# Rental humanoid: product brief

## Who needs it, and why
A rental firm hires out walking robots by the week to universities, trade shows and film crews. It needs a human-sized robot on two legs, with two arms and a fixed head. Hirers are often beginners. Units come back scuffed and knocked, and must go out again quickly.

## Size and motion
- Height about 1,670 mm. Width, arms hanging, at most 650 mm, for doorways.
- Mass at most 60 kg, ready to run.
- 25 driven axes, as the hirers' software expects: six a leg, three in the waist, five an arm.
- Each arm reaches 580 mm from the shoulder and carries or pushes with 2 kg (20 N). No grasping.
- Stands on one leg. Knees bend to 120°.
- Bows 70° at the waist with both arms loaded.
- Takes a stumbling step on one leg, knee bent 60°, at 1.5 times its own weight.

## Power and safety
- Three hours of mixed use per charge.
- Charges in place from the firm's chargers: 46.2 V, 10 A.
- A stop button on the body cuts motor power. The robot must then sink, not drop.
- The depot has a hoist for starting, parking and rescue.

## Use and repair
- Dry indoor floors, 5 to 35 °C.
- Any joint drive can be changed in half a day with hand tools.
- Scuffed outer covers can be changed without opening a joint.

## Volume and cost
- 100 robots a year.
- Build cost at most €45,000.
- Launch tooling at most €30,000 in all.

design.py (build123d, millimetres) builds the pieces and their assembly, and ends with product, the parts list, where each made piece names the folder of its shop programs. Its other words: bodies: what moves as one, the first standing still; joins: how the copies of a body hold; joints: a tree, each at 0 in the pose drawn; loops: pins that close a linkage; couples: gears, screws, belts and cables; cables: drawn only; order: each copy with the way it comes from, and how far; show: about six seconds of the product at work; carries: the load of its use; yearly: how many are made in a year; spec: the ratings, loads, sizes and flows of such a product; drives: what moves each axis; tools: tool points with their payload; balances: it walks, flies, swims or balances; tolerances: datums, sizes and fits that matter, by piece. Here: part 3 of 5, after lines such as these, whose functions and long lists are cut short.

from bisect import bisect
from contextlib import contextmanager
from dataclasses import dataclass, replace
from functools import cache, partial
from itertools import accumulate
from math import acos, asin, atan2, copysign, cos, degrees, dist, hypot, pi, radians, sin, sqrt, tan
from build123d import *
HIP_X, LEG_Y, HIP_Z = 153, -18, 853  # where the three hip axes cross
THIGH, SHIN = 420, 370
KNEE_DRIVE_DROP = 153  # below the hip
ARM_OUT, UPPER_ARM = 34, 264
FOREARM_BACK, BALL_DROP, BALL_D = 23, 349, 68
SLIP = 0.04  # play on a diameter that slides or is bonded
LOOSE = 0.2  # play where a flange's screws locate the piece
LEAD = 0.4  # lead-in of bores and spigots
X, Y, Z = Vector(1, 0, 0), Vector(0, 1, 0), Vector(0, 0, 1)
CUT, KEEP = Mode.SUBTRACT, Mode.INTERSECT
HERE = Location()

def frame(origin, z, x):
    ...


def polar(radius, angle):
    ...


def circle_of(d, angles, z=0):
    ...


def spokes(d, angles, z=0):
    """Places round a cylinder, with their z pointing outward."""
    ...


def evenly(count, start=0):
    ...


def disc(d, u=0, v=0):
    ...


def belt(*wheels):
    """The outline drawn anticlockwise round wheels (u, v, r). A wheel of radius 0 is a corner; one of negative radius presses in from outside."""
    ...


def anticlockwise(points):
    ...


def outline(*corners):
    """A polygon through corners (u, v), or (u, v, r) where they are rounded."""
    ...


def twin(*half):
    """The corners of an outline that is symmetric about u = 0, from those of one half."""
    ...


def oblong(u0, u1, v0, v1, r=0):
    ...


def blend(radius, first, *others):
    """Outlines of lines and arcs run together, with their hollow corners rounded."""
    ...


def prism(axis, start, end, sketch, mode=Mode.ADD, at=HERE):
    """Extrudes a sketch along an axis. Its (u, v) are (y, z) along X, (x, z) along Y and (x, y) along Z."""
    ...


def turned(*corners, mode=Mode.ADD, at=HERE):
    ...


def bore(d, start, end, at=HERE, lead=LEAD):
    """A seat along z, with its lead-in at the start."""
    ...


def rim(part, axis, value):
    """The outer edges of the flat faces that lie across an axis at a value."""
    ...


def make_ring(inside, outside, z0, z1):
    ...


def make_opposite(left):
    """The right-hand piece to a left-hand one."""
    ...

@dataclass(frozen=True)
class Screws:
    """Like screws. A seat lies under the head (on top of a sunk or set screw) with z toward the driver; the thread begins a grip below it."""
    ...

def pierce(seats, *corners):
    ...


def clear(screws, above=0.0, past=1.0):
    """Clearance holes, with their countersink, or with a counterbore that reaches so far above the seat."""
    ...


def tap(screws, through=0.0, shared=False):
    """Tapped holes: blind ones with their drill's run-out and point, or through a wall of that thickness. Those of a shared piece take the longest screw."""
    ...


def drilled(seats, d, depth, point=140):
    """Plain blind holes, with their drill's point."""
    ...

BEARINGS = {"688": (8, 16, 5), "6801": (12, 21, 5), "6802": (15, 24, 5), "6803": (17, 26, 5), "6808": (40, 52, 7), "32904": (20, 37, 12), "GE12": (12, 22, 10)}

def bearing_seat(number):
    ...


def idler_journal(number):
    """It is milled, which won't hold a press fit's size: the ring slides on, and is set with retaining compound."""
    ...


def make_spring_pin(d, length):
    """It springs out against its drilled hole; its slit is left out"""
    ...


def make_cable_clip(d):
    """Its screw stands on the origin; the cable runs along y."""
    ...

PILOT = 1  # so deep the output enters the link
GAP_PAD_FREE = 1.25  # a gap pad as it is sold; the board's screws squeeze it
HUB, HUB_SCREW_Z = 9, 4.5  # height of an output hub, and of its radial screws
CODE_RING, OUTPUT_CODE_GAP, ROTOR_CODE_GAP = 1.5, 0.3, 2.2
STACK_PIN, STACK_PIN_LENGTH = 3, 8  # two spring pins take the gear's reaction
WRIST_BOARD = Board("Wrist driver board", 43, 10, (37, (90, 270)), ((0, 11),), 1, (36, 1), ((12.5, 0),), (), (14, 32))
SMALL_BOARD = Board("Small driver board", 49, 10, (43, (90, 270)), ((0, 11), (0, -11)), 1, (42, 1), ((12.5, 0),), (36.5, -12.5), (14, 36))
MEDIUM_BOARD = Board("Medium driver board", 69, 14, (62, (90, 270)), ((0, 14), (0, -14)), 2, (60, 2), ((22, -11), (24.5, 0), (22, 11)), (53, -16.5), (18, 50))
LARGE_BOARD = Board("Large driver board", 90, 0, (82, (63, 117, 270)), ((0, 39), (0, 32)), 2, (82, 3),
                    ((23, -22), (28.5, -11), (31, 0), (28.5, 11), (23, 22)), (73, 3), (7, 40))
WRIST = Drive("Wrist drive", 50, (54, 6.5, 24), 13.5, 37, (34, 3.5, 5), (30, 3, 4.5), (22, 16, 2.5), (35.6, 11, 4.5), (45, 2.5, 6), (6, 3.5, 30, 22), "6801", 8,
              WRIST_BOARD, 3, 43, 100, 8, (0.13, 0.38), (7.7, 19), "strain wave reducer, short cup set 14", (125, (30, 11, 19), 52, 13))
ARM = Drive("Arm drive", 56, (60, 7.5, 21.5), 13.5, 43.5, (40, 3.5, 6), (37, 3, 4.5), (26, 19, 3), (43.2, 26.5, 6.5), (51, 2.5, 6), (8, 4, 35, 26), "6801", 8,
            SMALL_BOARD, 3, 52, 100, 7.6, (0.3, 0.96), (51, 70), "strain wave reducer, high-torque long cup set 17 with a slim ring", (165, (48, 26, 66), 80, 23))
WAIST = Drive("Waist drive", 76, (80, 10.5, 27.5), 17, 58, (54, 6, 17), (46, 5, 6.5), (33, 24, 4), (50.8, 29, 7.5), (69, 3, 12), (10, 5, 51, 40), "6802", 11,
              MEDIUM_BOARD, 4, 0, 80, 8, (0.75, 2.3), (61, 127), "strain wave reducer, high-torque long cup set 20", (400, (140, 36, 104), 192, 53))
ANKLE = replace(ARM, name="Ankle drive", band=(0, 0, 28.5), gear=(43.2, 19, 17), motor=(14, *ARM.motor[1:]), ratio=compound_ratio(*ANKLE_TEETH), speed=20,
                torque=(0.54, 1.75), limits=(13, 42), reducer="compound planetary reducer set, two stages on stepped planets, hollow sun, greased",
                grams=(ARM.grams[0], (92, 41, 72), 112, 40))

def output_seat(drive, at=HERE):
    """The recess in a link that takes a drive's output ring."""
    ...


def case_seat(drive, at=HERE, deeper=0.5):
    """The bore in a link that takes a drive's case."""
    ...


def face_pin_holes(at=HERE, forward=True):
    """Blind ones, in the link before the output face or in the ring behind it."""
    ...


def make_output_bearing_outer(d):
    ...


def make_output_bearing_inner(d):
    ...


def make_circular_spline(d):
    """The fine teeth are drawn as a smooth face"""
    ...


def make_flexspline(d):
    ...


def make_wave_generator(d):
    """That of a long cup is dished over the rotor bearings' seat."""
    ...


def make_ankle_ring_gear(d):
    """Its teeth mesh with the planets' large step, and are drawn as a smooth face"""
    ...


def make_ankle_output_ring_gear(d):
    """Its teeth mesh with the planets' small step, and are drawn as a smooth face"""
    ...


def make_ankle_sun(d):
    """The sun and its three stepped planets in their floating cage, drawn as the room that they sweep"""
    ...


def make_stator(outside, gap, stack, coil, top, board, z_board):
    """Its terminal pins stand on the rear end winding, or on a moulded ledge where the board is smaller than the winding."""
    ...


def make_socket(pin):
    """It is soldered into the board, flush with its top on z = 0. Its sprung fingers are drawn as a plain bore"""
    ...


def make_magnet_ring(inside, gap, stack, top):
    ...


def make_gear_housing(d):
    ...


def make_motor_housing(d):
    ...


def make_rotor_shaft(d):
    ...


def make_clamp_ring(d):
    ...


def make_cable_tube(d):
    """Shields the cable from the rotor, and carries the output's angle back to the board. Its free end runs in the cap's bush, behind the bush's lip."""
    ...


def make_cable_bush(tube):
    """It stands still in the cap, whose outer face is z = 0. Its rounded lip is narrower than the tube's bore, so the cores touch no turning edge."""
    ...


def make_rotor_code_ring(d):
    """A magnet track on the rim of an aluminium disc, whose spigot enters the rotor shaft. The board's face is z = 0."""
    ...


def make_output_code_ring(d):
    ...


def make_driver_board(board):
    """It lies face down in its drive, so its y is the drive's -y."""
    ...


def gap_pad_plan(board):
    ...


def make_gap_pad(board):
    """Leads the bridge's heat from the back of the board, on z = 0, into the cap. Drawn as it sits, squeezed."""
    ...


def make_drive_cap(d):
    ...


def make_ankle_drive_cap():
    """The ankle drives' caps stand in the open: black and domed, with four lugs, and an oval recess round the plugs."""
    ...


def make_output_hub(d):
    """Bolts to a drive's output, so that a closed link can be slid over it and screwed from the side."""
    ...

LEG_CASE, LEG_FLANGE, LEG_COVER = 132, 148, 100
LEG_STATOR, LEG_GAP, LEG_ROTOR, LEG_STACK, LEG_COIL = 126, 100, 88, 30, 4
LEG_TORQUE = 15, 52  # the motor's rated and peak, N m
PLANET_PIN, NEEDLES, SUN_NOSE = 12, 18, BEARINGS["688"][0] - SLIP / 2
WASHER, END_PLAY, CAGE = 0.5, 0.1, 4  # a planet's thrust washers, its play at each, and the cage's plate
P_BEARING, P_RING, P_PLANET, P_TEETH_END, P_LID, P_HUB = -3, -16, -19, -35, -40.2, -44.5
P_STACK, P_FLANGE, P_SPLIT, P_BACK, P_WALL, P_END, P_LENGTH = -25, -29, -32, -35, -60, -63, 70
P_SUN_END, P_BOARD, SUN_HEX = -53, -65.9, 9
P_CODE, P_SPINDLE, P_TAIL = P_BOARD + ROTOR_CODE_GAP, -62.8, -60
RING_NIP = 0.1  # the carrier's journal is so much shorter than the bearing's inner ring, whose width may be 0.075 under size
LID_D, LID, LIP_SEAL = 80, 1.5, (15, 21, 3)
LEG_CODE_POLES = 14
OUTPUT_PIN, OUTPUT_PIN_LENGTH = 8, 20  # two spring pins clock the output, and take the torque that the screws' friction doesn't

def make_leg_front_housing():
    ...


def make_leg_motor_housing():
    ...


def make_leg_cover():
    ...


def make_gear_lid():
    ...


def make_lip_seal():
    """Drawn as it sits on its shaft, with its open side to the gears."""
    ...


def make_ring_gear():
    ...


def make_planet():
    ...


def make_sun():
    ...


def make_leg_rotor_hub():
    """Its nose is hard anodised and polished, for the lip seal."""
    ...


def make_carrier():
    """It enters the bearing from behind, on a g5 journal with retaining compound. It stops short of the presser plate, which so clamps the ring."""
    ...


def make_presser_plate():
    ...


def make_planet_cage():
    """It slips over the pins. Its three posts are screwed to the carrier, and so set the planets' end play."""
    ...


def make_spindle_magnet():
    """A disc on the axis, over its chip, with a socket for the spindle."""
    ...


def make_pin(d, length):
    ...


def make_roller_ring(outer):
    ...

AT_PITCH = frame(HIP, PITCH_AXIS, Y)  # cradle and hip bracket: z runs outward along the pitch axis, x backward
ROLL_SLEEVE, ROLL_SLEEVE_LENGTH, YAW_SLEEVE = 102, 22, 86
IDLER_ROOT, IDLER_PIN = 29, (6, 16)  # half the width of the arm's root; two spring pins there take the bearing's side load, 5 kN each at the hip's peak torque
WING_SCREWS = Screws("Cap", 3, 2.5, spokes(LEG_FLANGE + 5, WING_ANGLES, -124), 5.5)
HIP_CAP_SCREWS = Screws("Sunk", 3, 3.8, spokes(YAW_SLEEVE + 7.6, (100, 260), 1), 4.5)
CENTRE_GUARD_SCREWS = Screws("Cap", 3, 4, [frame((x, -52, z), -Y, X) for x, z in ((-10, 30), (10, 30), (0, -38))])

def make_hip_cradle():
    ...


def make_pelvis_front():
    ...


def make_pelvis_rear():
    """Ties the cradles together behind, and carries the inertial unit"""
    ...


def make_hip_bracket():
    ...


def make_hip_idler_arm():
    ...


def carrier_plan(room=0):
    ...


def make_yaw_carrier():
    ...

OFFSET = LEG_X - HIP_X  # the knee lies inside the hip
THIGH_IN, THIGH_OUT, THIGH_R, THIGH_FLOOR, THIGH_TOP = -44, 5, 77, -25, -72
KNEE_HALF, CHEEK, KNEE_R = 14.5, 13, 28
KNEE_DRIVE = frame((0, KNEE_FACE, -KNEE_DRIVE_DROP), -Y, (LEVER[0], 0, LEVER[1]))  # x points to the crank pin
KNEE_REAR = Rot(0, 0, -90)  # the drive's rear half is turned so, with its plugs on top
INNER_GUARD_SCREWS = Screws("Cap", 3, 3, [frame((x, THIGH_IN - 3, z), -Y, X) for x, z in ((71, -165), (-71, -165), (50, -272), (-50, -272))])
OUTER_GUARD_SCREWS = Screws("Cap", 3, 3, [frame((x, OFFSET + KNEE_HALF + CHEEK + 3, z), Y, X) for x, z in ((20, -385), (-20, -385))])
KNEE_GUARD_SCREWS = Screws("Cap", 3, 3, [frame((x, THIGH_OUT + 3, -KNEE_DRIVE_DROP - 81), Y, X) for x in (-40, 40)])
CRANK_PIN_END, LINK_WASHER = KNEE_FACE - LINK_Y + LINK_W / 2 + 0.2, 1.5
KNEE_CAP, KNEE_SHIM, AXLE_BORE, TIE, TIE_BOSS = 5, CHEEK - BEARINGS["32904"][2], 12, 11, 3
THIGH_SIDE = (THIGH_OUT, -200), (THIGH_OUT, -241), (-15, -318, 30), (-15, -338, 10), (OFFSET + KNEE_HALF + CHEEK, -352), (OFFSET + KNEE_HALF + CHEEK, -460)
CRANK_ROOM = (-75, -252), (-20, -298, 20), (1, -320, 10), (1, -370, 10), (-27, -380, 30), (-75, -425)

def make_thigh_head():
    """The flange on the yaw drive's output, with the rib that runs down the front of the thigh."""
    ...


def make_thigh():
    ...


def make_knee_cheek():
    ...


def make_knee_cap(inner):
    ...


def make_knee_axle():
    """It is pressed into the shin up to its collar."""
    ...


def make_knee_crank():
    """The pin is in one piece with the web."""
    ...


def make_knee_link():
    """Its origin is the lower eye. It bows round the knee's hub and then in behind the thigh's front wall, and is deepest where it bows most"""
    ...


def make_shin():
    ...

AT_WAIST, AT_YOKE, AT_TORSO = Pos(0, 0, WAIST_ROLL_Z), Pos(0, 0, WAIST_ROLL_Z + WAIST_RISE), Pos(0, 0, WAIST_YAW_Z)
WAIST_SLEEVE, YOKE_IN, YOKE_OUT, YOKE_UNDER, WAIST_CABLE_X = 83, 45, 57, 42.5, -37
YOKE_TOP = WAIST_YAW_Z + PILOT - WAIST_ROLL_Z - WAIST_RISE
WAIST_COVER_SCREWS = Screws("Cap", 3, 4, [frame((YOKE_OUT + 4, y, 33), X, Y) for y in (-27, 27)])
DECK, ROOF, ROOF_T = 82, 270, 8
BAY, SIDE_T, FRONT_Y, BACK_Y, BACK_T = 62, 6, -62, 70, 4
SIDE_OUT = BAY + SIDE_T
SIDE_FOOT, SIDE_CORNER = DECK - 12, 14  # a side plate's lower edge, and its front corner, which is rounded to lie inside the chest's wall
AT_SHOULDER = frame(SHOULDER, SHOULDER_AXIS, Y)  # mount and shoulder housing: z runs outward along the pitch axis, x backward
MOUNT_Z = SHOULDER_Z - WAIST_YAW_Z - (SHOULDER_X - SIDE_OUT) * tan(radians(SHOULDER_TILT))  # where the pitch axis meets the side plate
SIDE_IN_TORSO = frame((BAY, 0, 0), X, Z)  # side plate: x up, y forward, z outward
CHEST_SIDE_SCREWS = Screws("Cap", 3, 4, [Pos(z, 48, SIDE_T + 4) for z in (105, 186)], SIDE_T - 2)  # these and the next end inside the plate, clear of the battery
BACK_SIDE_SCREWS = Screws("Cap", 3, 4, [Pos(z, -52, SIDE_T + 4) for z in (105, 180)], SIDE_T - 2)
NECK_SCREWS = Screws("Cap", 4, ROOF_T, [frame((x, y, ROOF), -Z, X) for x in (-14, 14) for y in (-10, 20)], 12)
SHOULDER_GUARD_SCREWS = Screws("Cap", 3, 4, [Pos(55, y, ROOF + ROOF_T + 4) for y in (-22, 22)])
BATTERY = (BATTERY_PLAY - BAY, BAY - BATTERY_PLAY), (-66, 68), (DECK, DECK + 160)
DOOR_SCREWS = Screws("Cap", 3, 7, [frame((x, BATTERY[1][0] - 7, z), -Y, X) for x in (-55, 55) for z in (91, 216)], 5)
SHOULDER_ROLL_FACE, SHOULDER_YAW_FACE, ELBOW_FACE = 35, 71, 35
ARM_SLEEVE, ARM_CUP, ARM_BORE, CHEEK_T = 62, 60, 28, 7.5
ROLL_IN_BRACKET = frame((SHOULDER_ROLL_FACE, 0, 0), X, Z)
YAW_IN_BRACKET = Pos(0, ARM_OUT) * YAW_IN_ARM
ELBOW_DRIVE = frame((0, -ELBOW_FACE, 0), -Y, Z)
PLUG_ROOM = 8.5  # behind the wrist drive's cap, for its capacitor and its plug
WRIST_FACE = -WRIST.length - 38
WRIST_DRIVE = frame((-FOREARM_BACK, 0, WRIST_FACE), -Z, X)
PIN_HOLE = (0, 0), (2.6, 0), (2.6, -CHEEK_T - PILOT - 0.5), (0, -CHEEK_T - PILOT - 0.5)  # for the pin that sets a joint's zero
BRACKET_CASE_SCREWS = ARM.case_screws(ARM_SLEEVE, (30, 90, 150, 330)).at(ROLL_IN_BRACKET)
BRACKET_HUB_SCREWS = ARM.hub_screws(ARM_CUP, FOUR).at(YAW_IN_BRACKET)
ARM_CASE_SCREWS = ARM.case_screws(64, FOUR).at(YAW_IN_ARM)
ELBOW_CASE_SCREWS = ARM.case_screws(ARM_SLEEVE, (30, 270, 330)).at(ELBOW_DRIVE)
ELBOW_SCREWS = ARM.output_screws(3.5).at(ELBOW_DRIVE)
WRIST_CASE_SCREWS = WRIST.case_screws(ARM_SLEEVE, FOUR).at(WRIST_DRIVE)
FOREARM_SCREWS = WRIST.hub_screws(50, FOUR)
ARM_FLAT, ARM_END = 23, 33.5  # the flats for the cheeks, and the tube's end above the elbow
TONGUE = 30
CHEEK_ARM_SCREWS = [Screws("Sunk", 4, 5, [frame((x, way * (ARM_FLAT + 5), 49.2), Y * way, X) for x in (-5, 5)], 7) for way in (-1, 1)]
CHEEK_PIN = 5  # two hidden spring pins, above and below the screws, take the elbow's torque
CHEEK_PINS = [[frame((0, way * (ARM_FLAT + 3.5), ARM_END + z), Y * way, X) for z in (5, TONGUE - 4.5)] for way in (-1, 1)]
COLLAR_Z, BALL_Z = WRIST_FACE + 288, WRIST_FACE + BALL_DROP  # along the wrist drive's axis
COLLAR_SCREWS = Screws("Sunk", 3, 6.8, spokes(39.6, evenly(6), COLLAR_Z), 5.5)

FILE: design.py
def make_shoulder_bracket():
    front, plate = SHOULDER_ROLL_FACE + ARM.z_stop, -56
    with BuildPart() as bracket:
        prism(Z, plate, -47, oblong(-31, 31, ARM_OUT - 31, ARM_OUT + 31, 12))
        prism(X, -31, 31, outline((ARM_OUT - 31, plate), (ARM_OUT - 20, -47), (ARM_OUT + 20, -47), (ARM_OUT + 31, plate + 2), (ARM_OUT + 31, plate)), KEEP)
        prism(X, front, -18, blend(8, disc(ARM_SLEEVE), outline((14, 27.6), (37, 12, 30), (ARM_OUT + 20, -47, 6), (ARM_OUT + 31, plate + 2), (28, plate + 2),
                                                                (28, -47), (35, -47, 4.5), (33, -30, 10), (10, -20))))
        prism(X, front, SHOULDER_ROLL_FACE - ARM.length - 0.5, disc(ARM_SLEEVE))
        prism(Z, plate, -SHOULDER_YAW_FACE - 0.5, disc(ARM_CUP, 0, ARM_OUT))
        case_seat(ARM, ROLL_IN_BRACKET, 2)
        bore(ARM.hub + SLIP, -0.5, HUB, YAW_IN_BRACKET)
        prism(Z, -65, -40, disc(7, 0, ARM_OUT - 6), CUT)
        pierce([frame((31, ARM_OUT + 14, -51.5), X, Z)], (0, 0), (6, 0), (6, -2), (3, -2), (3, -6), (0, -6.5))
        drilled([frame((31, ARM_OUT + y, -49.5), X, Z) for y in (-7, 2)], 1.6, 3)
        clear(BRACKET_CASE_SCREWS)
        clear(BRACKET_HUB_SCREWS)
    return bracket.part


def make_upper_arm():
    top, floor, end = ARM.z_stop - SHOULDER_YAW_FACE, -ARM.length - SHOULDER_YAW_FACE - 2, ARM_END - UPPER_ARM
    with BuildPart() as tube:
        turned((ARM.case + SLIP, top, LEAD), (61, top), (64, top - 2), (64, -144, -60), (52, -172, -60), (52, end),
               (34, end), (34, -196), (44, -188), (44, floor), (ARM.case + SLIP, floor))
        prism(Y, -40, 40, outline((6, end), (30, end + 36), (30, end)), CUT)  # room for the folded forearm
        for way, screws in zip((-1, 1), CHEEK_ARM_SCREWS):
            prism(Y, way * ARM_FLAT, way * 30, oblong(-30, 30, end, end + TONGUE + 0.5), CUT)
            tap(screws.at(Pos(0, 0, -UPPER_ARM)), 7)
        pierce([Pos(0, 0, -UPPER_ARM) * pin for pair in CHEEK_PINS for pin in pair], (0, 0), (CHEEK_PIN, 0), (CHEEK_PIN, -11), (0, -11))
        prism(X, -30, 0, disc(8, 0, -205), CUT)
        drilled(spokes(64, (-22.5, 22.5), -108) + spokes(64, (-45, 0, 45), -126.5) + spokes(52, [0], end + 40), 2, 2, 118)
        clear(ARM_CASE_SCREWS)
    return tube.part

def elbow_cheek(way, inside, outside):
    """A cranked cheek from the upper arm's flat to the elbow axis."""
    crank = ((ARM_FLAT, ARM_END + TONGUE), (ARM_FLAT, ARM_END + 1), (inside, ARM_END - 1, 3), (inside, -35), (outside, -35),
             (outside, 30, 12), (ARM_FLAT + 5, 42, 4), (ARM_FLAT + 5, ARM_END + TONGUE))
    prism(X, -35, 35, outline(*((way * c[0], *c[1:]) for c in crank)))
    prism(Y, -50, 50, belt((0, 0, 30), (6, ARM_END + TONGUE - 5.5, 5), (-6, ARM_END + TONGUE - 5.5, 5)), KEEP)
    clear(CHEEK_ARM_SCREWS[way > 0], past=0)
    pierce(CHEEK_PINS[way > 0], (0, 0.3), (CHEEK_PIN, 0.3), (CHEEK_PIN, -4), (0, -4))


def make_elbow_inner_cheek():
    with BuildPart() as cheek:
        elbow_cheek(-1, ELBOW_FACE - PILOT, ELBOW_FACE - PILOT + CHEEK_T)
        output_seat(ARM, ELBOW_DRIVE)
        prism(Y, -45, -30, disc(ARM_BORE), CUT)
        pierce([ELBOW_DRIVE * p for p in circle_of(52, evenly(12, 15), CHEEK_T)], *PIN_HOLE)
        clear(ELBOW_SCREWS, 4)
        face_pin_holes(ELBOW_DRIVE)
    return cheek.part


ELBOW_CABLE, ELBOW_BORE = Pos(-36, 5, -12), 37.5
ELBOW_WALL = ARM.length - ELBOW_FACE + 2.5  # outer face of the elbow housing; the drive's plugs and capacitor stand in its hollow journal


def make_elbow_outer_cheek():
    with BuildPart() as cheek:
        elbow_cheek(1, ELBOW_WALL + 0.5, ELBOW_WALL + 9.5)
        bore(bearing_seat("6808"), ELBOW_WALL + 0.5, ELBOW_WALL + 7.5, frame((0, 0, 0), Y, Z))
        prism(Y, ELBOW_WALL + 7, ELBOW_WALL + 8.2, disc(BEARINGS["6808"][1] - 5), CUT)
        for z in 0, -16:
            prism(Y, ELBOW_WALL + 8.2, ELBOW_WALL + 9.5, disc(2, 0, z), CUT)
    return cheek.part


def make_elbow_housing():
    near, deck = -ELBOW_FACE - ARM.z_stop, -31
    with BuildPart() as housing:
        prism(Y, near, ELBOW_WALL, belt((0, 0, ARM_SLEEVE / 2), (-FOREARM_BACK - 31, deck, 0), (11, deck, 0)))
        prism(Z, deck, 35, blend(8, oblong(-31, 35, near, ELBOW_WALL), disc(ARM_SLEEVE, -FOREARM_BACK)), KEEP)
        prism(Z, deck, WRIST_FACE - WRIST.z_stop, disc(ARM_SLEEVE, -FOREARM_BACK))
        prism(Y, -10, 10, outline(*twin((4, ARM_SLEEVE / 2 + 1.2), (9.5, ARM_SLEEVE / 2 - 2))).rotate(Axis.Z, -111))  # a pad, and four holes above it
        drilled([frame((ARM_SLEEVE / 2, y, z), X, Z) for y in (-2.5, 6) for z in (-2.5, 2.5)], 1.6, 1.8)
        prism(Y, ELBOW_WALL, ELBOW_WALL + 0.5, disc(BEARINGS["6808"][0] + 3.5))
        prism(Y, ELBOW_WALL, ELBOW_WALL + 7.5, disc(idler_journal("6808")))
        case_seat(ARM, ELBOW_DRIVE)
        case_seat(WRIST, WRIST_DRIVE, 5)
        prism(Z, -WRIST.length, -WRIST.length - PLUG_ROOM, disc(ELBOW_BORE), CUT, WRIST_DRIVE)
        prism(Y, 20, 45, disc(ELBOW_BORE), CUT)
        pierce([ELBOW_CABLE], (0, 32), (11, 32), (11, 0), (8, 0), (8, -23), (0, -23))
        clear(ELBOW_CASE_SCREWS)
        clear(WRIST_CASE_SCREWS)
    return housing.part


def make_forearm():
    """Along the wrist drive's axis, so z points to the ball."""
    end = COLLAR_Z + 8
    with BuildPart() as tube:
        turned((WRIST.hub + SLIP, -0.5, LEAD), (50, -0.5, LEAD), (50, 14, -200), (32, end - 30, -200), (32, end, LEAD),
               (26 + SLIP, end, LEAD), (26 + SLIP, end - 18), (24, end - 18),
               (24, 100), (32, 90), (40, 16), (40, HUB), (WRIST.hub + SLIP, HUB))
        clear(FOREARM_SCREWS)
        clear(COLLAR_SCREWS)
    return tube.part


def make_end_collar():
    with BuildPart() as collar:
        turned((32 + SLIP, COLLAR_Z - 10, LEAD), (40, COLLAR_Z - 10, 2.5), (40, COLLAR_Z + 10, 3), (32 + SLIP, COLLAR_Z + 10, LEAD))
        clear(COLLAR_SCREWS)
    return collar.part


BALL_SEAT, BALL_BORE = BALL_Z - 25, 20.1


def make_ball_stem():
    neck = COLLAR_Z + 8
    with BuildPart() as stem:
        turned((0, neck - 16), (26, neck - 16, LEAD), (26, neck), (31, neck), (31, BALL_SEAT - 12, -10), (46, BALL_SEAT - 1),
               (46, BALL_SEAT), (20, BALL_SEAT), (20, BALL_Z + 12, 1), (0, BALL_Z + 12))
        tap(COLLAR_SCREWS)
    return stem.part


def make_ball():
    """Its origin is its centre. Chevron grooves and an oval recess lie on its front and back."""
    with BuildPart() as ball:
        Sphere(BALL_D / 2, rotation=(90, 0, 0))
        with BuildPart(mode=CUT):
            for z in (-17, -9, -1, 7, 15):
                prism(X, -40, 40, outline(*twin((0, z, 8), (32, z + 16), (32, z + 18.2), (0, z + 2.2, 8))))
            prism(X, -40, 40, belt((0, 0, 11), (0, 12, 9)))
            Sphere(BALL_D / 2 - 2, mode=CUT)
        prism(Z, BALL_SEAT - BALL_Z, -40, disc(BALL_D), CUT)
        prism(Z, -40, 12.5, disc(BALL_BORE), CUT)
    return ball.part


# ================================================================ guards, printed in nylon
def lofted_section(x, y0, y1, z0, z1, above, below, mid):
    """The outline across X: y0 to y1 wide at height mid. Fullness 2 is an ellipse, 6 nearly square."""
    y, half, edges = (y0 + y1) / 2, (y1 - y0) / 2, []
    for high, power in (z1 - mid, above), (z0 - mid, below):
        turns = [k * pi / 400 for k in range(401)]
        fine = [Vector(x, y + half * copysign(abs(cos(t)) ** (2 / power), cos(t)), mid + high * abs(sin(t)) ** (2 / power) * (0 < t < pi - 1e-6))
                for t in turns]
        run = [0, *accumulate((b - a).length for a, b in zip(fine, fine[1:]))]
        spots = [(bisect(run, s := run[-1] * k / 12) - 1, s) for k in range(1, 12)]
        points = [fine[0], *(fine[i] + (fine[i + 1] - fine[i]) * ((s - run[i]) / (run[i + 1] - run[i])) for i, s in spots), fine[-1]]
        ways = [Vector(0, 0, k * copysign(run[-1] / 12, high)) for k in (1, -1)]
        edges.append(Edge.make_spline(points, ways, parameters=list(range(13)), scale=False))
    return Wire(edges)


def even_rows(rows, count=20):
    """Rows at even steps, on curves that pass through the given ones and never overshoot them."""
    steps = [hypot(b[0] - a[0], max(abs(v - u) for u, v in zip(a[1:5], b[1:5]))) for a, b in zip(rows, rows[1:])]
    rates = [[(v - u) / h for u, v in zip(a, b)] for a, b, h in zip(rows, rows[1:], steps)]
    slopes = [rates[0], *([2 * p * q / (p + q) if p * q > 0 else 0 for p, q in zip(a, b)] for a, b in zip(rates, rates[1:])), rates[-1]]
    out = []
    for i in range(count):
        s, k = i * sum(steps) / (count - 1), 0
        while k < len(steps) - 1 and s > steps[k]:
            s, k = s - steps[k], k + 1
        t, h = s / steps[k], steps[k]
        out.append([(1 + 2 * t) * (1 - t) ** 2 * a + t * (1 - t) ** 2 * h * p + t * t * (3 - 2 * t) * b + t * t * (t - 1) * h * q
                    for a, b, p, q in zip(rows[k], rows[k + 1], slopes[k], slopes[k + 1])])
    return out


@cache
def skin(rows, fullness, wall=0):
    """A smooth solid through rows (z, half width, y0, y1, y of the widest line); fullness is that toward +y and -y. With a wall: the room inside it."""
    rows = [(z, -w, w, y0, y1, *fullness, mid) for z, w, y0, y1, mid in rows]
    if wall:
        near = [(rows[max(k - 1, 0)], rows[min(k + 1, len(rows) - 1)]) for k in range(len(rows))]
        rows = [(r[0], *(r[i] + wall * min(1.7, hypot(1, (b[i] - a[i]) / (b[0] - a[0]))) * (1 if i % 2 else -1) for i in range(1, 5)), *r[5:])
                for r, (a, b) in zip(rows, near)]
        rows[0], rows[-1] = (rows[0][0] - 0.5, *rows[0][1:]), (rows[-1][0] + 0.5, *rows[-1][1:])
    return Solid.make_loft([Plane((0, 0, 0), x_dir=Z, z_dir=Y) * lofted_section(*r) for r in even_rows(rows)])


def shell(rows, fullness, wall, closed=None):
    """Adds the wall of a skin; closed is a box (z0, z1, y1) outside which it stays solid."""
    add(skin(rows, fullness))
    with BuildPart(mode=Mode.PRIVATE) as room:
        add(skin(rows, fullness, wall))
        if closed:
            prism(X, -200, 200, oblong(-200, closed[2], *closed[:2]), KEEP)
    add(room.part, mode=CUT)


def window(axis, outer, inner, *wheels, flare=2.0, at=HERE):
    """An opening round wheels (u, v, r) that widens toward the outside."""
    plane = lambda d: at * (Plane.YZ.offset(d) if axis == X else Plane.XZ.offset(-d) if axis == Y else Plane.XY.offset(d)).location
    shape = lambda more: belt(*((u, v, r + more) for u, v, r in anticlockwise(wheels))) if wheels[1:] else disc(2 * (wheels[0][2] + more), *wheels[0][:2])
    add(Solid.make_loft([shape(more).outer_wire().moved(plane(d)) for d, more in ((outer, flare), (inner, -flare / 2))], ruled=True), mode=CUT)


def mirrored(wheels):
    return [(-u, v, r) for u, v, r in wheels[::-1]]


def posts(screws, within, d=11):
    """Bosses from the frame out to a skin, sunk for their screws."""
    for seat in screws.seats:
        add(Solid.make_cylinder(d / 2, 60, Plane(seat * Pos(0, 0, -screws.grip))) & within)
    clear(screws, 60, 0.5)


# ---------------------------------------------------------------- torso
CHEST = ((60, 64, -52, 30, -8), (74, 80, -73, 40, -8), (100, 96, -80, 40, -8), (150, 106, -82, 40, -8),
         (205, 108, -81, 40, -8), (238, 98, -74, 40, -8), (268, 84, -54, 30, -8))
BACK = ((42, 62, -40, 52, 5), (56, 85, -55, 88, 12), (100, 101, -75, 135, 28), (150, 110, -85, 200, 55),
        (215, 112, -85, 212, 65), (255, 108, -80, 212, 70), (275, 98, -70, 200, 70))
CHEST_FULL, BACK_FULL, SEAM_Y, DOOR_HALF = (3, 5.5), (4.5, 4), -8, 63
# The back: two guards, and between them a bent cover that comes off for service
BACK_TOP, BACK_PANEL, BACK_KNEE, BACK_SLOPE, BACK_WALL = 274, 182, 148, 50, 3.5
COVER_HALF, COVER_T, COVER_BEND, COVER_ROOF, COVER_FLOOR, COVER_CORNER = 72, 2, 3, 107, 128, 3  # the bends' inside radius; the legs' outside lengths
COVER_SCREWS = Screws("Cap", 4, COVER_T, [frame((COVER_HALF - 7, BACK_PANEL, z), Y, X) for z in (162, 257)])
COVER_INSERTS = [seat * Pos(0, 0, -COVER_T) for seat in COVER_SCREWS.seats]
INSERT, PANEL_HOLE = 5.7, 22.3
VENTS, VENT_Z, VENT_R = range(-44, 5, 8), (198, 232), 2.5  # the fan's outlet
BACK_WINDOWS = ((22, 172, 8), (22, 135, 7)), ((20, 105, 6), (14, 78, 4)), ((78, 245, 9), (72, 195, 4)), ((125, 248, 11), (118, 185, 5)), ((80, 150, 9), (68, 122, 6))
DOOR_WINDOWS = ((41.5, 201, 11), (43, 177, 8.5)), ((31.5, 158, 4), (37, 143, 7.5)), ((46, 126, 5.5), (41, 100, 11)), ((42, 249, 5), (45, 239, 8))
POWER_BUTTON, BUTTON_WALL, LIGHT_STRIP_Z = frame((0, -66, 253), -Y, X), 5, 231
STOP_BUTTON, FAN = frame((45, BACK_PANEL, 240), Y, X), frame((-20, BACK_PANEL - COVER_T, 215), -Y, X)
NETWORK_PORT, CHARGE_PORT, SOCKET_DEPTH = frame((45, BACK_PANEL, 200), Y, X), frame((42, BACK_PANEL, 168), Y, X), 20
FAN_SCREWS = Screws("Cap", 3, COVER_T, [FAN * p * Rot(180, 0, 0) for p in circle_of(50 * sqrt(2), evenly(4, 45), -COVER_T)])


def shoulder_room():
    prism(X, -120, 120, belt((0, MOUNT_Z + 11, 53), (0, 300, 53)), CUT)


def make_chest_door():
    with BuildPart() as door:
        add(skin(CHEST, CHEST_FULL))
        prism(Y, -90, -45, oblong(0.4 - DOOR_HALF, DOOR_HALF - 0.4, 72, 267, 4), KEEP)
        prism(X, -70, 70, outline((BATTERY[1][0], 60), (BATTERY[1][0], 243), (-62.5, 243), (-62.5, 246), (-51, 262), (-51, 280), (0, 280), (0, 60)), CUT)
        for way in (1, -1):
            prism(X, way * (BAY - 0.4), way * 70, oblong(FRONT_Y - 0.4, 0, 60, 280), CUT)
        window(Y, -83, -65, (0, 199, 13.5), (0, 112, 18))
        for wheels in DOOR_WINDOWS:
            for each in wheels, mirrored(wheels):
                window(Y, -83, -65 if each[0][1] < 220 else -50, *each)
        with BuildPart(mode=CUT):  # two seams
            prism(Y, -90, -60, outline(*twin((20, 85), (28, 80), (64, 80), (64, 79), (27.6, 79), (19.6, 84))))
            prism(Y, -90, -60, oblong(-64, 64, 222, 223))
            add(skin(CHEST, CHEST_FULL, 1.2), mode=CUT)
        prism(Y, -90, -72, belt((-15, LIGHT_STRIP_Z, 3.1), (15, LIGHT_STRIP_Z, 3.1)), CUT)
        prism(Y, -90, -50, disc(4, 0, LIGHT_STRIP_Z), CUT)
        prism(Z, LIGHT_STRIP_Z, 250, oblong(-1.5, 1.5, -69.5, -55), CUT)
        turned((0, 15), (19, 15), (19, 0), (12.5, 0), (12.5, -BUTTON_WALL), (17, -BUTTON_WALL), (17, -20), (0, -20), mode=CUT, at=POWER_BUTTON)
        clear(DOOR_SCREWS, 12, 0.5)
    return door.part


def make_chest_side():
    with BuildPart() as side:
        shell(CHEST, CHEST_FULL, 8, (60, 260, 100))
        prism(Z, 50, 280, oblong(DOOR_HALF, 120, -90, SEAM_Y - 1), KEEP)
        prism(X, 0, SIDE_OUT + 0.3, oblong(FRONT_Y - 0.4, BACK_Y, SIDE_FOOT - 0.5, 300, SIDE_CORNER), CUT)
        shoulder_room()
        for wheels in ((77, 235, 4),), ((80, 209, 7.5), (77, 184, 5)), ((77, 165, 4), (77, 149, 4)), ((76, 127, 5), (79, 105, 7.5)):
            window(Y, -84, -56, *wheels, flare=1.5)
        window(X, 112, 84, (-43, 162, 8), (-26, 170, 7), (-28, 128, 7))
        window(X, 112, 91, (-61, 197, 3.5), (-53, 200, 3), flare=1.5)
        posts(CHEST_SIDE_SCREWS.at(SIDE_IN_TORSO), skin(CHEST, CHEST_FULL, 2))
    return side.part


def back_line(inset, roof, floor):
    """Corners (y, z, radius) along the roof, the panel and the sloping floor, so far inside the outer face."""
    down, inward = Vector(polar(1, 270 - BACK_SLOPE)), Vector(polar(1, 180 - BACK_SLOPE))
    y, radius, end = BACK_PANEL - inset, COVER_BEND + COVER_T - inset, Vector(BACK_PANEL, BACK_KNEE) + floor * down + inset * inward
    return [(BACK_PANEL - roof, BACK_TOP - inset), (y, BACK_TOP - inset, radius), (y, BACK_KNEE + inset * tan(radians(BACK_SLOPE / 2)), radius), (end.X, end.Y)]


def make_back_guard():
    profile = lambda inset: outline(*back_line(inset, 200, 250))
    with BuildPart() as guard:
        add(skin(BACK, BACK_FULL))
        prism(X, 0, 120, profile(0), KEEP)
        with BuildPart(mode=CUT):
            add(skin(BACK, BACK_FULL, BACK_WALL))
            prism(X, -120, 120, profile(BACK_WALL), KEEP)
        prism(Z, 30, 280, oblong(-10, 120, -100, SEAM_Y + 1), CUT)
        prism(Y, -10, BACK_PANEL + 1, outline(*twin((46, 30), (50, 50, 10), (COVER_HALF + 0.3, 66), (COVER_HALF + 0.3, 280))), CUT)
        prism(Z, 30, 280, oblong(0, COVER_HALF + 0.3, 72, BACK_PANEL + 1), CUT)
        shoulder_room()
        for wheels in BACK_WINDOWS:
            window(X, 116, 76, *wheels, flare=1.5)
        for seat in COVER_INSERTS:  # lugs for the cover
            x, y, z = seat.position
            prism(Y, y - 11, y, belt((x, z, 6), (x + 16, z, 6)))
        pierce(COVER_INSERTS, (0, 1), (INSERT - 0.08, 1), (INSERT - 0.08, -12), (0, -12))
        posts(BACK_SIDE_SCREWS.at(SIDE_IN_TORSO), skin(BACK, BACK_FULL, 1.5))
    return guard.part


def make_back_cover():
    with BuildPart() as cover:
        prism(X, -COVER_HALF, COVER_HALF, outline(*back_line(0, COVER_ROOF, COVER_FLOOR), *back_line(COVER_T, COVER_ROOF, COVER_FLOOR)[::-1]))
        fillet([edge for edge in cover.edges().filter_by(GeomType.LINE) if abs(edge.length - COVER_T) < 1e-3], COVER_CORNER)
        for x in VENTS:
            prism(Y, BACK_PANEL - COVER_T, BACK_PANEL, belt(*((x, z, VENT_R) for z in VENT_Z)), CUT)
        for seat in STOP_BUTTON, NETWORK_PORT, CHARGE_PORT:
            prism(Z, 0, -COVER_T, disc(PANEL_HOLE), CUT, seat)
        clear(FAN_SCREWS)
        clear(COVER_SCREWS.both())
    return cover.part


def make_shoulder_guard():
    at, top = AT_TORSO.inverse() * AT_SHOULDER, ROOF + ROOF_T
    with BuildPart() as guard:
        turned((80, -101), (96, -99, -4), (104, -114, -15), (98, -128, -4), (80, -128), at=at)
        prism(X, -60, 60, outline((-22, -90), (-30, -106, 10), (-20, -130), (60, -130), (60, -90)), KEEP, at)
        prism(Z, -90, -130, oblong(-39, 39, -40, 0), CUT, at)
        prism(Y, -29, 29, outline((46, top), (69, top), (80, top + 3), (88, top + 12, 4), (66, top + 17, 20), (46, top + 10, 3)))
        prism(Y, 4, 16, outline((43, top + 5), (75, top + 5), (70, top + 17, 10), (43, top + 38, 3)))
        prism(Z, -90, -130, disc(79), CUT, at)
        prism(Z, 200, top, oblong(0, SIDE_OUT + 0.5, -60, 60), CUT)
        for way in (1, -1):
            window(X, 54 * way, 30 * way, (-10, -115, 6), (12, -115, 8), flare=1.5, at=at)
        window(Y, 58, 36, (-14, -110, 4), (14, -110, 4), flare=1, at=at)
        for seat in spokes(0, (58, 122), -107):
            window(Z, 56, 46, (0, -2, 2.5), (0, 2, 2.5), flare=1, at=at * seat)
        clear(SHOULDER_GUARD_SCREWS, 20, 0.5)
    return guard.part


def make_panel_unit(head, height, depth, barrel=22):
    """A button or socket as it stands in its panel."""
    with BuildPart() as unit:
        turned((0, height), (head, height, -min(4, height / 3)), (head, height / 2), (barrel + 2, height / 2 - 0.5),
               (barrel + 2, 0), (barrel, 0), (barrel, -depth, 0.5), (0, -depth))
    return unit.part


def make_light_strip():
    with BuildPart() as strip:
        prism(Y, -72, -75.5, belt((-15, LIGHT_STRIP_Z, 3), (15, LIGHT_STRIP_Z, 3)))
    return strip.part


def make_fan():
    with BuildPart() as fan:
        prism(Z, 0, 15, oblong(-30, 30, -30, 30, 4))
        prism(Z, 0, 15, disc(57), CUT)
        prism(Z, 0, 13, disc(26))
        for angle in evenly(7):
            prism(Z, 0, 12, oblong(10, 29.5, -0.6, 0.6).rotate(Axis.Z, angle))
        tap(FAN_SCREWS.at(FAN.inverse()), 15)
    return fan.part


# ---------------------------------------------------------------- neck and skull, in the torso's coordinates
NECK_FOOT, NECK_TOP = ROOF + ROOF_T, 448
USB_WAY = 14  # the camera lead's USB-C plug, 12.4 x 6.5, passes through it
NECK = ((NECK_FOOT, 30, -24, 37, 5), (292, 25, -20, 32, 5), (318, 20, -15, 24, 3), (352, 18, -17, 15, -2),
        (388, 20, -25, 10, -7), (418, 22, -26, 11, -7), (NECK_TOP, 24, -23, 15, -4))
SKULL_SCREWS = Screws("Cap", 4, 5, [Pos(x, -6, NECK_TOP + 5) for x in (-13, 13)], 11)
NECK_INSERTS = [seat * Pos(0, 0, -screws.grip) for screws in (NECK_SCREWS, SKULL_SCREWS) for seat in screws.seats]
SKULL = ((389, 43, -94, -38, -62), (405, 52, -104, -16, -56), (432, 60, -111, 26, -45), (468, 68, -113, 53, -36), (505, 70, -109, 59, -32),
         (540, 62, -94, 49, -28), (563, 43, -76, 22, -28), (575, 18, -52, -8, -30))
SKULL_FULL, CAMERA_Z, CAMERA_Y, CAMERA_HALF = (2.3, 3.7), 486, (-116, -89), 46
CAMERA_SCREWS = Screws("Cap", 3, 5, [frame((x, CAMERA_Y[1] + 5, CAMERA_Z), Y, X) for x in (-22.5, 22.5)], 5)

BROW_SCREWS = Screws("Cap", 4, 0, [frame((x, -82, 543), -Y, X) for x in (-33, 33)])  # they plug the fixing points of a face plate


def make_neck():
    with BuildPart() as neck:
        add(skin(NECK, (3.5, 4)))
        window(Y, -22, 30, (0, 318, 8), (0, 336, 9), flare=2.5)
        window(Y, -28, 18, (0, 361, 2.5), (0, 380, 5), flare=1.5)
        window(Y, -30, -12, (0, 293, 4), (0, 281, 7.5), flare=1.5)
        window(Y, -30, -17, (0, 396, 6), (-8, 408, 5), (-8, 424, 5), (8, 424, 5), (8, 408, 5))
        for way in (1, -1):
            window(X, 26 * way, 12 * way, (3, 312, 5), (-1, 345, 4), flare=1.5)
        prism(Z, NECK_FOOT, NECK_TOP, disc(USB_WAY), CUT)
        pierce(NECK_INSERTS, (0, 1), (INSERT - 0.08, 1), (INSERT - 0.08, -14), (0, -14))
    return neck.part


def make_skull():
    with BuildPart() as skull:
        shell(SKULL, SKULL_FULL, 8, (396, 567, 100))
        for beam in ((Y, -24, 16, outline(*twin((80, NECK_TOP - 2), (80, NECK_TOP + 33), (25, NECK_TOP + 5)))),
                     (Y, CAMERA_Y[1], CAMERA_Y[1] + 5, oblong(-80, 80, CAMERA_Z - 16, CAMERA_Z + 8))):
            with BuildPart():
                prism(*beam)
                add(skin(SKULL, SKULL_FULL, 3), mode=KEEP)
        window(Y, -116, -70, (32, 447, 12), (-32, 447, 12), (-20, 431, 20), (20, 431, 20), flare=3)  # mouth
        window(Y, -116, -60, (30, 509, 13), (16, 524, 16), (-16, 524, 16), (-30, 509, 13), flare=3)  # brow
        prism(Y, -120, CAMERA_Y[1], belt((-CAMERA_HALF, CAMERA_Z, 15.4), (CAMERA_HALF, CAMERA_Z, 15.4)), CUT)
        prism(X, -90, 90, outline((-60, 380), (-40, NECK_TOP, 18), (30, NECK_TOP), (80, NECK_TOP + 12), (80, 380)), CUT)  # behind the jaw
        for way in (1, -1):
            prism(Y, -34, 90, outline((26 * way, NECK_TOP - 1), (80 * way, NECK_TOP + 26), (80 * way, NECK_TOP - 1)), CUT)
            ear = frame((55 * way, -19, 473), X * way, Z)
            turned((0, 0), (50, 0), (44, 13, -8), (14, 21, -6), (0, 21), at=ear)
            drilled([ear * Pos(5, 0, 21)], 3, 6)
        for seat in BROW_SCREWS.seats:
            add(Solid.make_cylinder(7, 22, Plane(seat * Pos(0, 0, -12))) & skin(SKULL, SKULL_FULL, 3))
        pierce(BROW_SCREWS.seats, (0, 20), (12, 20), (9, 0), (INSERT - 0.08, 0), (INSERT - 0.08, -14), (0, -14))
        drilled([frame((0, -88, 553), -Y, X)], 2, 6)
        for way in (1, -1):
            window(X, 76 * way, 34 * way, (-40, 535, 10), (-2, 532, 15), (-36, 504, 9))  # temple
            window(X, 76 * way, 52 * way, (-44, 482, 7), (-46, 466, 5))
            window(X, 76 * way, 42 * way, (-6, 496, 8), (-8, 486, 7))
            window(Y, 68, 22, (24 * way, 524, 12), (25 * way, 480, 13))
            window(Y, -94, -55, (17 * way, 554, 5.5), flare=1)
            drilled([frame((48 * way, -112, 464), -Y, X)], 4.5, 14)
        window(Z, 578, 540, (-8, -2, 10), (8, -2, 10), (0, 18, 8))
        prism(Z, NECK_TOP, NECK_TOP + 5, disc(USB_WAY), CUT)
        prism(Y, CAMERA_Y[1], CAMERA_Y[1] + 5, disc(USB_WAY, 0, CAMERA_Z - 3), CUT)
        clear(SKULL_SCREWS, past=0)
        clear(CAMERA_SCREWS, past=0)
    return skull.part


def make_camera():
    with BuildPart() as camera:
        prism(Y, *CAMERA_Y, belt((-CAMERA_HALF, CAMERA_Z, 15), (CAMERA_HALF, CAMERA_Z, 15)))
        fillet(rim(camera.part, Y, CAMERA_Y[0]), 1.5)
        prism(Y, CAMERA_Y[0], CAMERA_Y[0] + 1, belt((-CAMERA_HALF, CAMERA_Z, 13), (CAMERA_HALF, CAMERA_Z, 13)), CUT)
        tap(CAMERA_SCREWS)
    return camera.part


def make_camera_glass():
    with BuildPart() as glass:
        prism(Y, CAMERA_Y[0], CAMERA_Y[0] + 1, belt((-CAMERA_HALF, CAMERA_Z, 12.9), (CAMERA_HALF, CAMERA_Z, 12.9)))
    return glass.part


# ---------------------------------------------------------------- waist, pelvis and hip
def make_waist_cover():
    with BuildPart() as cover:
        prism(X, YOKE_OUT, YOKE_OUT + 11, belt((0, 0, 32), (35, YOKE_TOP - 8, 7), (-35, YOKE_TOP - 8, 7)))
        fillet(rim(cover.part, X, YOKE_OUT + 11), 5)
        window(X, YOKE_OUT + 12, YOKE_OUT - 1, (0, 45, 4), (9, 58, 6), (-9, 58, 6))
        window(X, YOKE_OUT + 12, YOKE_OUT - 1, (0, -2, 15), (0, 18, 9))
        clear(WAIST_COVER_SCREWS, 10, 0.5)
    return cover.part


def make_pelvis_wing():
    world = AT_PITCH.inverse()
    with BuildPart() as wing:
        turned((130, -136.5), (166, -136.5, -4), (177, -108, -30), (180, -73, -4), (130, -73), at=Pos(0, 5))
        turned((0, -70), (158, -70), (LEG_FLANGE + 0.2, -98), (LEG_FLANGE + 0.2, -140), (0, -140), mode=CUT)
        prism(X, -99, 99, outline((-90, -140), (99, -140), (99, -70), (52, -74, 20), (20, -88, 30), (-62, -95, 12), (-70, -140)), KEEP)
        prism(Y, -80, -50, outline(*twin((48, -90), (29.5, -140))), CUT)  # blunt ends to the open band
        prism(Y, LEG_Y - 68, LEG_Y - 50, outline((0.6, 874), (0.6, 848, 3), (16, 850, 6), (30, 868), (12, 884)), at=world)
        prism(Z, -98, -140, disc(LEG_FLANGE + 0.2), CUT)
        prism(Y, -120, 120, oblong(-60, 0.6, 800, 1000), CUT, world)
        for angle, z, half, r in (117, -112, 9, 13), (159, -106, 12, 9), (203, -107, 7, 8), (72, -105, 10, 11), (5, -110, 16, 10):
            window(Z, 96, 68, (0, -half, r), (0, half, r), at=spokes(0, [angle], z)[0])
        pierce([world * frame((17, LEG_Y - 68, 868), -Y, X)], (0, 8), (6.5, 8), (6.5, -3), (3, -3), (3, -7), (0, -7))
        clear(WING_SCREWS, 20, 0.5)
    return wing.part


def make_centre_guard():
    with BuildPart() as guard:
        base = (0, 18, 21), (-3, -14, 18), (0, -36, 9), (3, -14, 18)
        add(Solid.make_loft([belt(*((u, v, r - less) for u, v, r in base)).outer_wire().moved(Pos(0, y) * Plane.XZ.location)
                             for y, less in ((-48, 0), (-62, 0), (-76, 1.5), (-84, 6))]))
        prism(X, -30, 30, outline((-54, 45), (-66, 30, 30), (-86, -12, 10), (-70, -50), (-95, -50), (-95, 45)), CUT)
        window(Y, -86, -47, (0, 16, 8), (0, -10, 8), flare=3)
        clear(CENTRE_GUARD_SCREWS, 40, 0.5)
    return guard.part


def make_hip_cap():
    with BuildPart() as cap:
        turned((YAW_SLEEVE + 0.1, -17), (YAW_SLEEVE + 8, -17, 1), (YAW_SLEEVE + 8, 24, -10), (76, 39, -8), (0, 39), (0, 36), (72, 36), (YAW_SLEEVE + 0.1, 24))
        prism(Z, -20, 45, oblong(-43, 40.5, -50, 50), KEEP)
        prism(X, 36, 41, oblong(-18, 18, 0, 40) & disc(55, 0, 3.5), CUT)  # a blunt rim to the opening at the carrier's flange
        prism(X, -50, 50, oblong(-31, 31, -20, 10.3), CUT)
        prism(Z, -20, 10.3, carrier_plan(0.15), CUT)
        prism(X, 18, 50, oblong(-50, 50, -20, 10.3), CUT)
        prism(X, -50, -15, outline(*twin((19, 0), (17, 33, 8))), CUT)
        for way in (1, -1):
            window(Z, 42, 22, (-12, 30 * way, 4.5), (14, 30 * way, 4.5), flare=1.5)
        window(Z, 42, 30, (-10, -13, 6.5), (10, -13, 6.5), (22.5, -11.5, 7.5), (24.5, 0, 7), (22.5, 11.5, 7.5), (10, 13, 6.5), (-10, 13, 6.5), flare=1.5)
        clear(HIP_CAP_SCREWS, past=0.5)
    return cap.part


# ---------------------------------------------------------------- thigh
OUTER_GUARD = ((-450, 13, -16, -1, -9), (-439, 24, -22, 4, -9), (-418, 32, -24, 7, -9), (-360, 39, -26, 8, -9),
               (-320, 49, -30, 9, -12), (-262, 60, -20, 22, -2), (-200, 67, -14, 39, 6))
INNER_GUARD = ((-310, 50, -55, -30, -42), (-280, 56, -61, -26, -42), (-220, 68, -66, -24, -42), (-153, 79, -69, -24, -42),
               (-115, 70, -68, -24, -42), (-90, 48, -61, -30, -42), (-77, 22, -53, -34, -42))

def make_outer_thigh_guard():
    face = OFFSET + KNEE_HALF + CHEEK
    with BuildPart() as guard:
        shell(OUTER_GUARD, (2.6, 2.6), 3.5, (-445, -190, 100))
        prism(X, -80, 80, outline((-60, -190), (THIGH_OUT, -190), *THIGH_SIDE[1:], (-60, -460)), CUT)
        prism(Y, -30, face - 1, disc(66, -66, -352), CUT)
        prism(Y, -30, 30, outline(*CRANK_ROOM), CUT)  # the rear edge is notched for the ankle's crank
        prism(Y, face - 1, face + KNEE_CAP + 0.5, disc(2 * KNEE_R + 1, 0, -THIGH), CUT)
        with BuildPart():
            turned((LEG_CASE - 2, -15), (LEG_CASE + 22, -15, 1), (LEG_CASE + 10, -44, -12), (104, -53, -10),
                   (72, -53, 2), (72, -47), (108, -47), (108, -40), (LEG_CASE - 2, -40),
                   at=frame((0, 0, -KNEE_DRIVE_DROP), -Y, Z))
            for angle in *evenly(8, 22.5), 42:
                prism(Y, 10, 60, disc(11, *polar(75, angle)).translate((0, -KNEE_DRIVE_DROP)), CUT)
            prism(Y, 10, 26, oblong(30, 90, -200, -70), CUT)
            prism(Y, 10, 60, outline((90, -141), (57, -146, 8), (48, -200, 10), (90, -215)), CUT)
            prism(Z, -P_LENGTH, -P_LENGTH - 10, oblong(-17, 17, 20, 46, 5), CUT, KNEE_DRIVE * KNEE_REAR)  # for the plugs
        prism(Y, -20, 17, disc(LEG_FLANGE + 2, 0, -KNEE_DRIVE_DROP), CUT)
        prism(Y, 0, 41, disc(LEG_CASE + 1.5, 0, -KNEE_DRIVE_DROP), CUT)
        prism(Y, 10, 36, disc(8, 0, -76), CUT)  # for the cable from the hip
        window(Y, 34, -8, (0, -264, 10), (-20, -248, 6), (20, -248, 6))
        window(Y, 22, -14, (0, -335, 7), (-12, -293, 7), (12, -293, 7))  # behind, it opens into the crank's room
        window(Y, 9, -5, (0, -392, 8), (0, -422, 15))
        posts(OUTER_GUARD_SCREWS, skin(OUTER_GUARD, (2.6, 2.6), 1))
        posts(KNEE_GUARD_SCREWS, skin(OUTER_GUARD, (2.6, 2.6), 1), 9)
    return guard.part


def make_inner_thigh_guard():
    with BuildPart() as guard:
        shell(INNER_GUARD, (2.8, 2.8), 3.5, (-320, -83, 100))
        prism(X, -90, 90, oblong(THIGH_IN, 0, -320, -60), CUT)
        for wheels in (((36, -130, 10), (36, -142, 10)), ((32, -178, 10), (27, -208, 9)), ((22, -246, 9), (20, -258, 9)), ((-14, -150, 14), (-14, -200, 10)),
                       ((-28, -232, 7), (-18, -252, 8)), ((0, -288, 12), (0, -320, 24)), ((5, -104, 7), (-14, -108, 7))):
            window(Y, -71, -50, *wheels)
        with BuildPart(mode=CUT):  # a seam
            prism(Y, -71, THIGH_IN, belt((70, -245, 0.8), (45, -221, 0.8)))
            add(skin(INNER_GUARD, (2.8, 2.8), 0.8), mode=CUT)
        for angle in range(-20, 61, 20):  # scallops along the front rim
            prism(Y, -71, THIGH_IN, belt((*polar(THIGH_R - 2, angle), 5.5), (*polar(THIGH_R + 15, angle), 7)).translate((0, -KNEE_DRIVE_DROP)), CUT)
        posts(INNER_GUARD_SCREWS, skin(INNER_GUARD, (2.8, 2.8), 0.8), 10)
    return guard.part


# ================================================================ pieces
PIECES, BUILDERS = {}, {}
SILVER, BLACK, STEEL, NYLON = "#b4b6b8 anodised aluminium", "#2c2c2e anodised aluminium", "steel", "#333335 plastic"
AL6061, AL7075, CRMO, CASE_STEEL = "aluminium 6061-T6", "aluminium 7075-T6", "alloy steel 42CrMo4", "case-hardening steel 16MnCr5"
STAINLESS = "stainless steel 304"


def made(name, build, material=AL7075, finish=SILVER, **more):
    PIECES[name], BUILDERS[name] = {"folder": name.lower().replace(" ", "_"), "material": material, "finish": finish, **more}, build
    return name


def bought(name, build, sold_as, grams=None, material="bearing steel", finish=STEEL, **more):
    PIECES[name], BUILDERS[name] = {"bought": sold_as, **({"grams": grams, "material": material, "finish": finish, **more} if grams else {})}, build
    return name


def handed(name, left, *args, **more):
    """A left piece and its mirror image."""
    return made(f"Left {name}", left, *args, **more), made(f"Right {name}", partial(make_opposite, left), *args, **more)


def drive_pieces(d):
    """The names of a hollow drive's pieces. The ankle drive shares its bearing, clamp ring, encoders and board with the arm drive."""
    own = lambda part: f"{d.name} {part}"
    reducer = f"{d.reducer}, {d.ratio} to 1, {d.limits[0]} N m"
    motor = f"frameless torque motor {d.stator:g} x {d.motor[0]:g}, 20 poles, 48 V, {d.torque[0]:g} N m, {d.torque[1]:g} N m peak, with thermistor and terminal pins"
    gears = ((("ring gear", make_ankle_ring_gear), ("output ring gear", make_ankle_output_ring_gear), ("sun", make_ankle_sun)) if d is ANKLE else
             (("circular spline", make_circular_spline), ("flexspline", make_flexspline), ("wave generator", make_wave_generator)))
    parts = {part: bought(own(word), partial(make, d), reducer, grams, "alloy steel")
             for part, (word, make), grams in zip(("spline", "cup", "generator"), gears, d.grams[1])}
    parts |= {
        "stator": bought(own("stator"), partial(make_stator, d.stator, d.motor[2], *d.motor[:2], d.z_stack, d.board, d.z_board), motor,
                         d.grams[2], "laminated silicon steel, copper", "copper"),
        "magnets": bought(own("rotor"), partial(make_magnet_ring, d.motor[3], d.motor[2], d.motor[0], d.z_stack), motor,
                          d.grams[3], "steel ring with neodymium magnets", "nickel"),
        "housing": made(own("motor housing"), partial(make_motor_housing, d), AL6061),
        "shaft": made(own("rotor shaft"), partial(make_rotor_shaft, d), AL7075, "aluminium"),
        "tube": made(own("cable tube"), partial(make_cable_tube, d), STAINLESS, STEEL),
        "bush": made(f"Cable bush {d.tube:g} mm", partial(make_cable_bush, d.tube), "acetal (POM)", "black plastic"),
    }
    if d is ANKLE:
        return drive_pieces(ARM) | parts | {"band": None, "cap": made(own("cap"), make_ankle_drive_cap, AL6061, BLACK)}
    circle, roller, static = d.rollers
    bearing = (f"bolted crossed roller bearing {d.tube:g} x {d.case:g} x {d.bearing:g}, rollers {roller:g} on {circle:g}, sealed, "
               f"static {static:g} kN and {static * circle / 2:.0f} N m")
    return parts | {
        "outer": bought(own("bearing outer ring"), partial(make_output_bearing_outer, d), bearing, round(d.grams[0] * 0.42)),
        "inner": bought(own("bearing inner ring"), partial(make_output_bearing_inner, d), bearing,
                        round(d.grams[0] * 0.58), threads=d.output_screws(0).threads()),
        "rotor code": bought(own("rotor encoder ring"), partial(make_rotor_code_ring, d),
                             f"20-pole encoder magnet {d.board.magnets[1]} x {d.board.magnets[1] - 6} x 1.5 on a hub of {d.motor[3] - 7:g}",
                             round(d.board.magnets[1] ** 2 / 300), "NdFeB on aluminium", "nickel"),
        "output code": bought(f"Output encoder ring {d.tube:g} mm", partial(make_output_code_ring, d),
                              f"diametric encoder ring magnet {d.board.magnets[0]} x {d.tube:g} x 1.5", 1, "NdFeB", "nickel"),
        "dowel": bought(f"Boss dowel {d.dowel[0]:g} mm", partial(make_pin, *d.dowel), "hardened dowel pin ISO 8734 {:g} x {}".format(*d.dowel), round(d.dowel[0] ** 3 / 64, 1)),
        "band": made(own("gear housing"), partial(make_gear_housing, d), AL6061, BLACK if d in (ARM, WAIST) else SILVER),
        "clamp": made(own("clamp ring"), partial(make_clamp_ring, d), AL7075, "aluminium"),
        "cap": made(own("cap"), partial(make_drive_cap, d), AL6061),
    }


def gap_pad(board):
    return bought(f"{board.name.split()[0]} gap pad", partial(make_gap_pad, board), f"self-adhesive ultra-soft thermal gap pad {GAP_PAD_FREE} mm, 5 W/mK, die-cut",
                  round(gap_pad_plan(board).area * GAP_PAD_FREE / 320, 1), "silicone", "#8a9ab0 rubber")


SOCKETS = {pin: bought(f"Motor socket {pin} mm", partial(make_socket, pin), f"sprung pin socket for a board, pin {pin} mm, {amps} A", grams, "brass, gold-plated", "gold")
           for pin, amps, grams in ((1, 10, 0.06), (2, 30, 0.1), (3, 60, 0.2))}
for board in WRIST_BOARD, SMALL_BOARD, MEDIUM_BOARD, LARGE_BOARD:
    made(board.name, partial(make_driver_board, board), "FR4", "green")
LEG_MOTOR = "frameless torque motor 126 x 30, 42 poles, 48 V, {} N m, {} N m peak, with thermistor and terminal pins".format(*LEG_TORQUE)
bought("Leg drive stator", partial(make_stator, LEG_STATOR, LEG_GAP, LEG_STACK, LEG_COIL, P_STACK, LARGE_BOARD, P_BOARD),
       LEG_MOTOR, 1120, "laminated silicon steel, copper", "copper")
bought("Leg drive rotor", partial(make_magnet_ring, LEG_ROTOR, LEG_GAP, LEG_STACK, P_STACK), LEG_MOTOR, 360, "steel ring with neodymium magnets", "nickel")
bought("Leg drive bearing outer ring", partial(make_roller_ring, True), "crossed roller bearing 70 x 100 x 13, sealed, 27.7 kN", 200)
bought("Leg drive bearing inner ring", partial(make_roller_ring, False), "crossed roller bearing 70 x 100 x 13, sealed, 27.7 kN", 150)
bought("Planet needle bearing", partial(make_ring, PLANET_PIN + 0.03, NEEDLES, P_TEETH_END, P_PLANET), "drawn cup needle bearing HK1216-2RS, 12 x 18 x 16", 13)
bought("Planet washer", partial(make_ring, PLANET_PIN + 0.1, 24, 0, WASHER), "hardened thrust washer 12 x 24 x 0.5", 1.3)
bought("Leg drive rotor encoder ring", partial(make_ring, 12.05, LARGE_BOARD.magnets[1], P_CODE, P_CODE + CODE_RING),
       f"{LEG_CODE_POLES}-pole encoder magnet 40 x 30 x 1.5 on a disc with a bore of 12", 9, "NdFeB on aluminium", "nickel")
bought("Leg drive output encoder magnet", make_spindle_magnet, "diametric encoder disc magnet 6 x 1.5 in a holder for a shaft of 3", 0.5, "NdFeB in brass", "nickel")
bought("Lip seal", make_lip_seal, "rotary shaft seal {} x {} x {}, single lip for grease, nbr".format(*LIP_SEAL), 1.3, "rubber NBR", "black rubber")
bought("Stack pin", partial(make_spring_pin, STACK_PIN, STACK_PIN_LENGTH), "spring pin ISO 8752 3 x 8", 0.3, "spring steel")
CLIPS = {d: bought(f"Cable clip {d} mm", partial(make_cable_clip, d), f"nylon P-clip for a cable of {d}", 0.5, "PA6", "black plastic") for d in (6, 7)}
made("Leg drive front housing", make_leg_front_housing)
made("Leg drive motor housing", make_leg_motor_housing)
made("Leg drive cover", make_leg_cover, AL6061)
made("Leg drive rotor hub", make_leg_rotor_hub, AL7075, "#6c6a62 anodised aluminium")
made("Gear lid", make_gear_lid, AL6061, "aluminium")
made("Carrier", make_carrier, AL7075, "aluminium")
made("Presser plate", make_presser_plate)
made("Planet cage", make_planet_cage, AL7075, "aluminium")
made("Ring gear", make_ring_gear, CRMO, STEEL)
made("Planet", make_planet, CASE_STEEL, STEEL)
made("Sun", make_sun, CASE_STEEL, STEEL)
PLANET_PIN_LENGTH = 35
bought("Planet pin", partial(make_pin, PLANET_PIN, PLANET_PIN_LENGTH), "hardened and ground bearing pin 12 h5 x 35", 31)
bought("Output pin", partial(make_spring_pin, OUTPUT_PIN, OUTPUT_PIN_LENGTH), "spring pin ISO 8752 8 x 20", 5, "spring steel")
made("Encoder spindle", partial(make_ring, 2, 3, P_SPINDLE, P_BEARING - RING_NIP), STAINLESS, STEEL)
for size in ARM, WRIST:
    made(f"{size.name} output hub", partial(make_output_hub, size))

made("Pelvis front plate", make_pelvis_front)
made("Pelvis rear plate", make_pelvis_rear)
made("Hip cradle", make_hip_cradle)
made("Hip bracket", make_hip_bracket)
made("Hip idler arm", make_hip_idler_arm)
bought("Idler pin", partial(make_spring_pin, *IDLER_PIN), "spring pin ISO 8752 {} x {}".format(*IDLER_PIN), 2.3, "spring steel")
made("Yaw carrier", make_yaw_carrier)
THIGH_HEADS, THIGHS, KNEE_CHEEKS, SHINS = (handed(*p) for p in (("thigh head", make_thigh_head), ("thigh", make_thigh),
                                                                ("knee cheek", make_knee_cheek), ("shin", make_shin)))
KNEE_CAPS = {way: made(f"{word} knee cap", partial(make_knee_cap, way < 0)) for word, way in (("Outer", 1), ("Inner", -1))}
bought("Knee shim", partial(make_ring, 32, BEARINGS["32904"][1] - LOOSE, -KNEE_SHIM, 0), "laminated peel shim 32 x 37 x 1, leaves of 0.025", 2, "stainless steel 304")
made("Knee axle", make_knee_axle, CRMO, STEEL)
made("Knee crank", make_knee_crank, CRMO, "blackened steel")
made("Knee link", make_knee_link, CRMO, "blackened steel")
bought("Link washer", partial(make_ring, 5.3, 20, 0, LINK_WASHER), "large washer 5.3 x 20 x 1.5", 3, "zinc steel", "zinc steel")
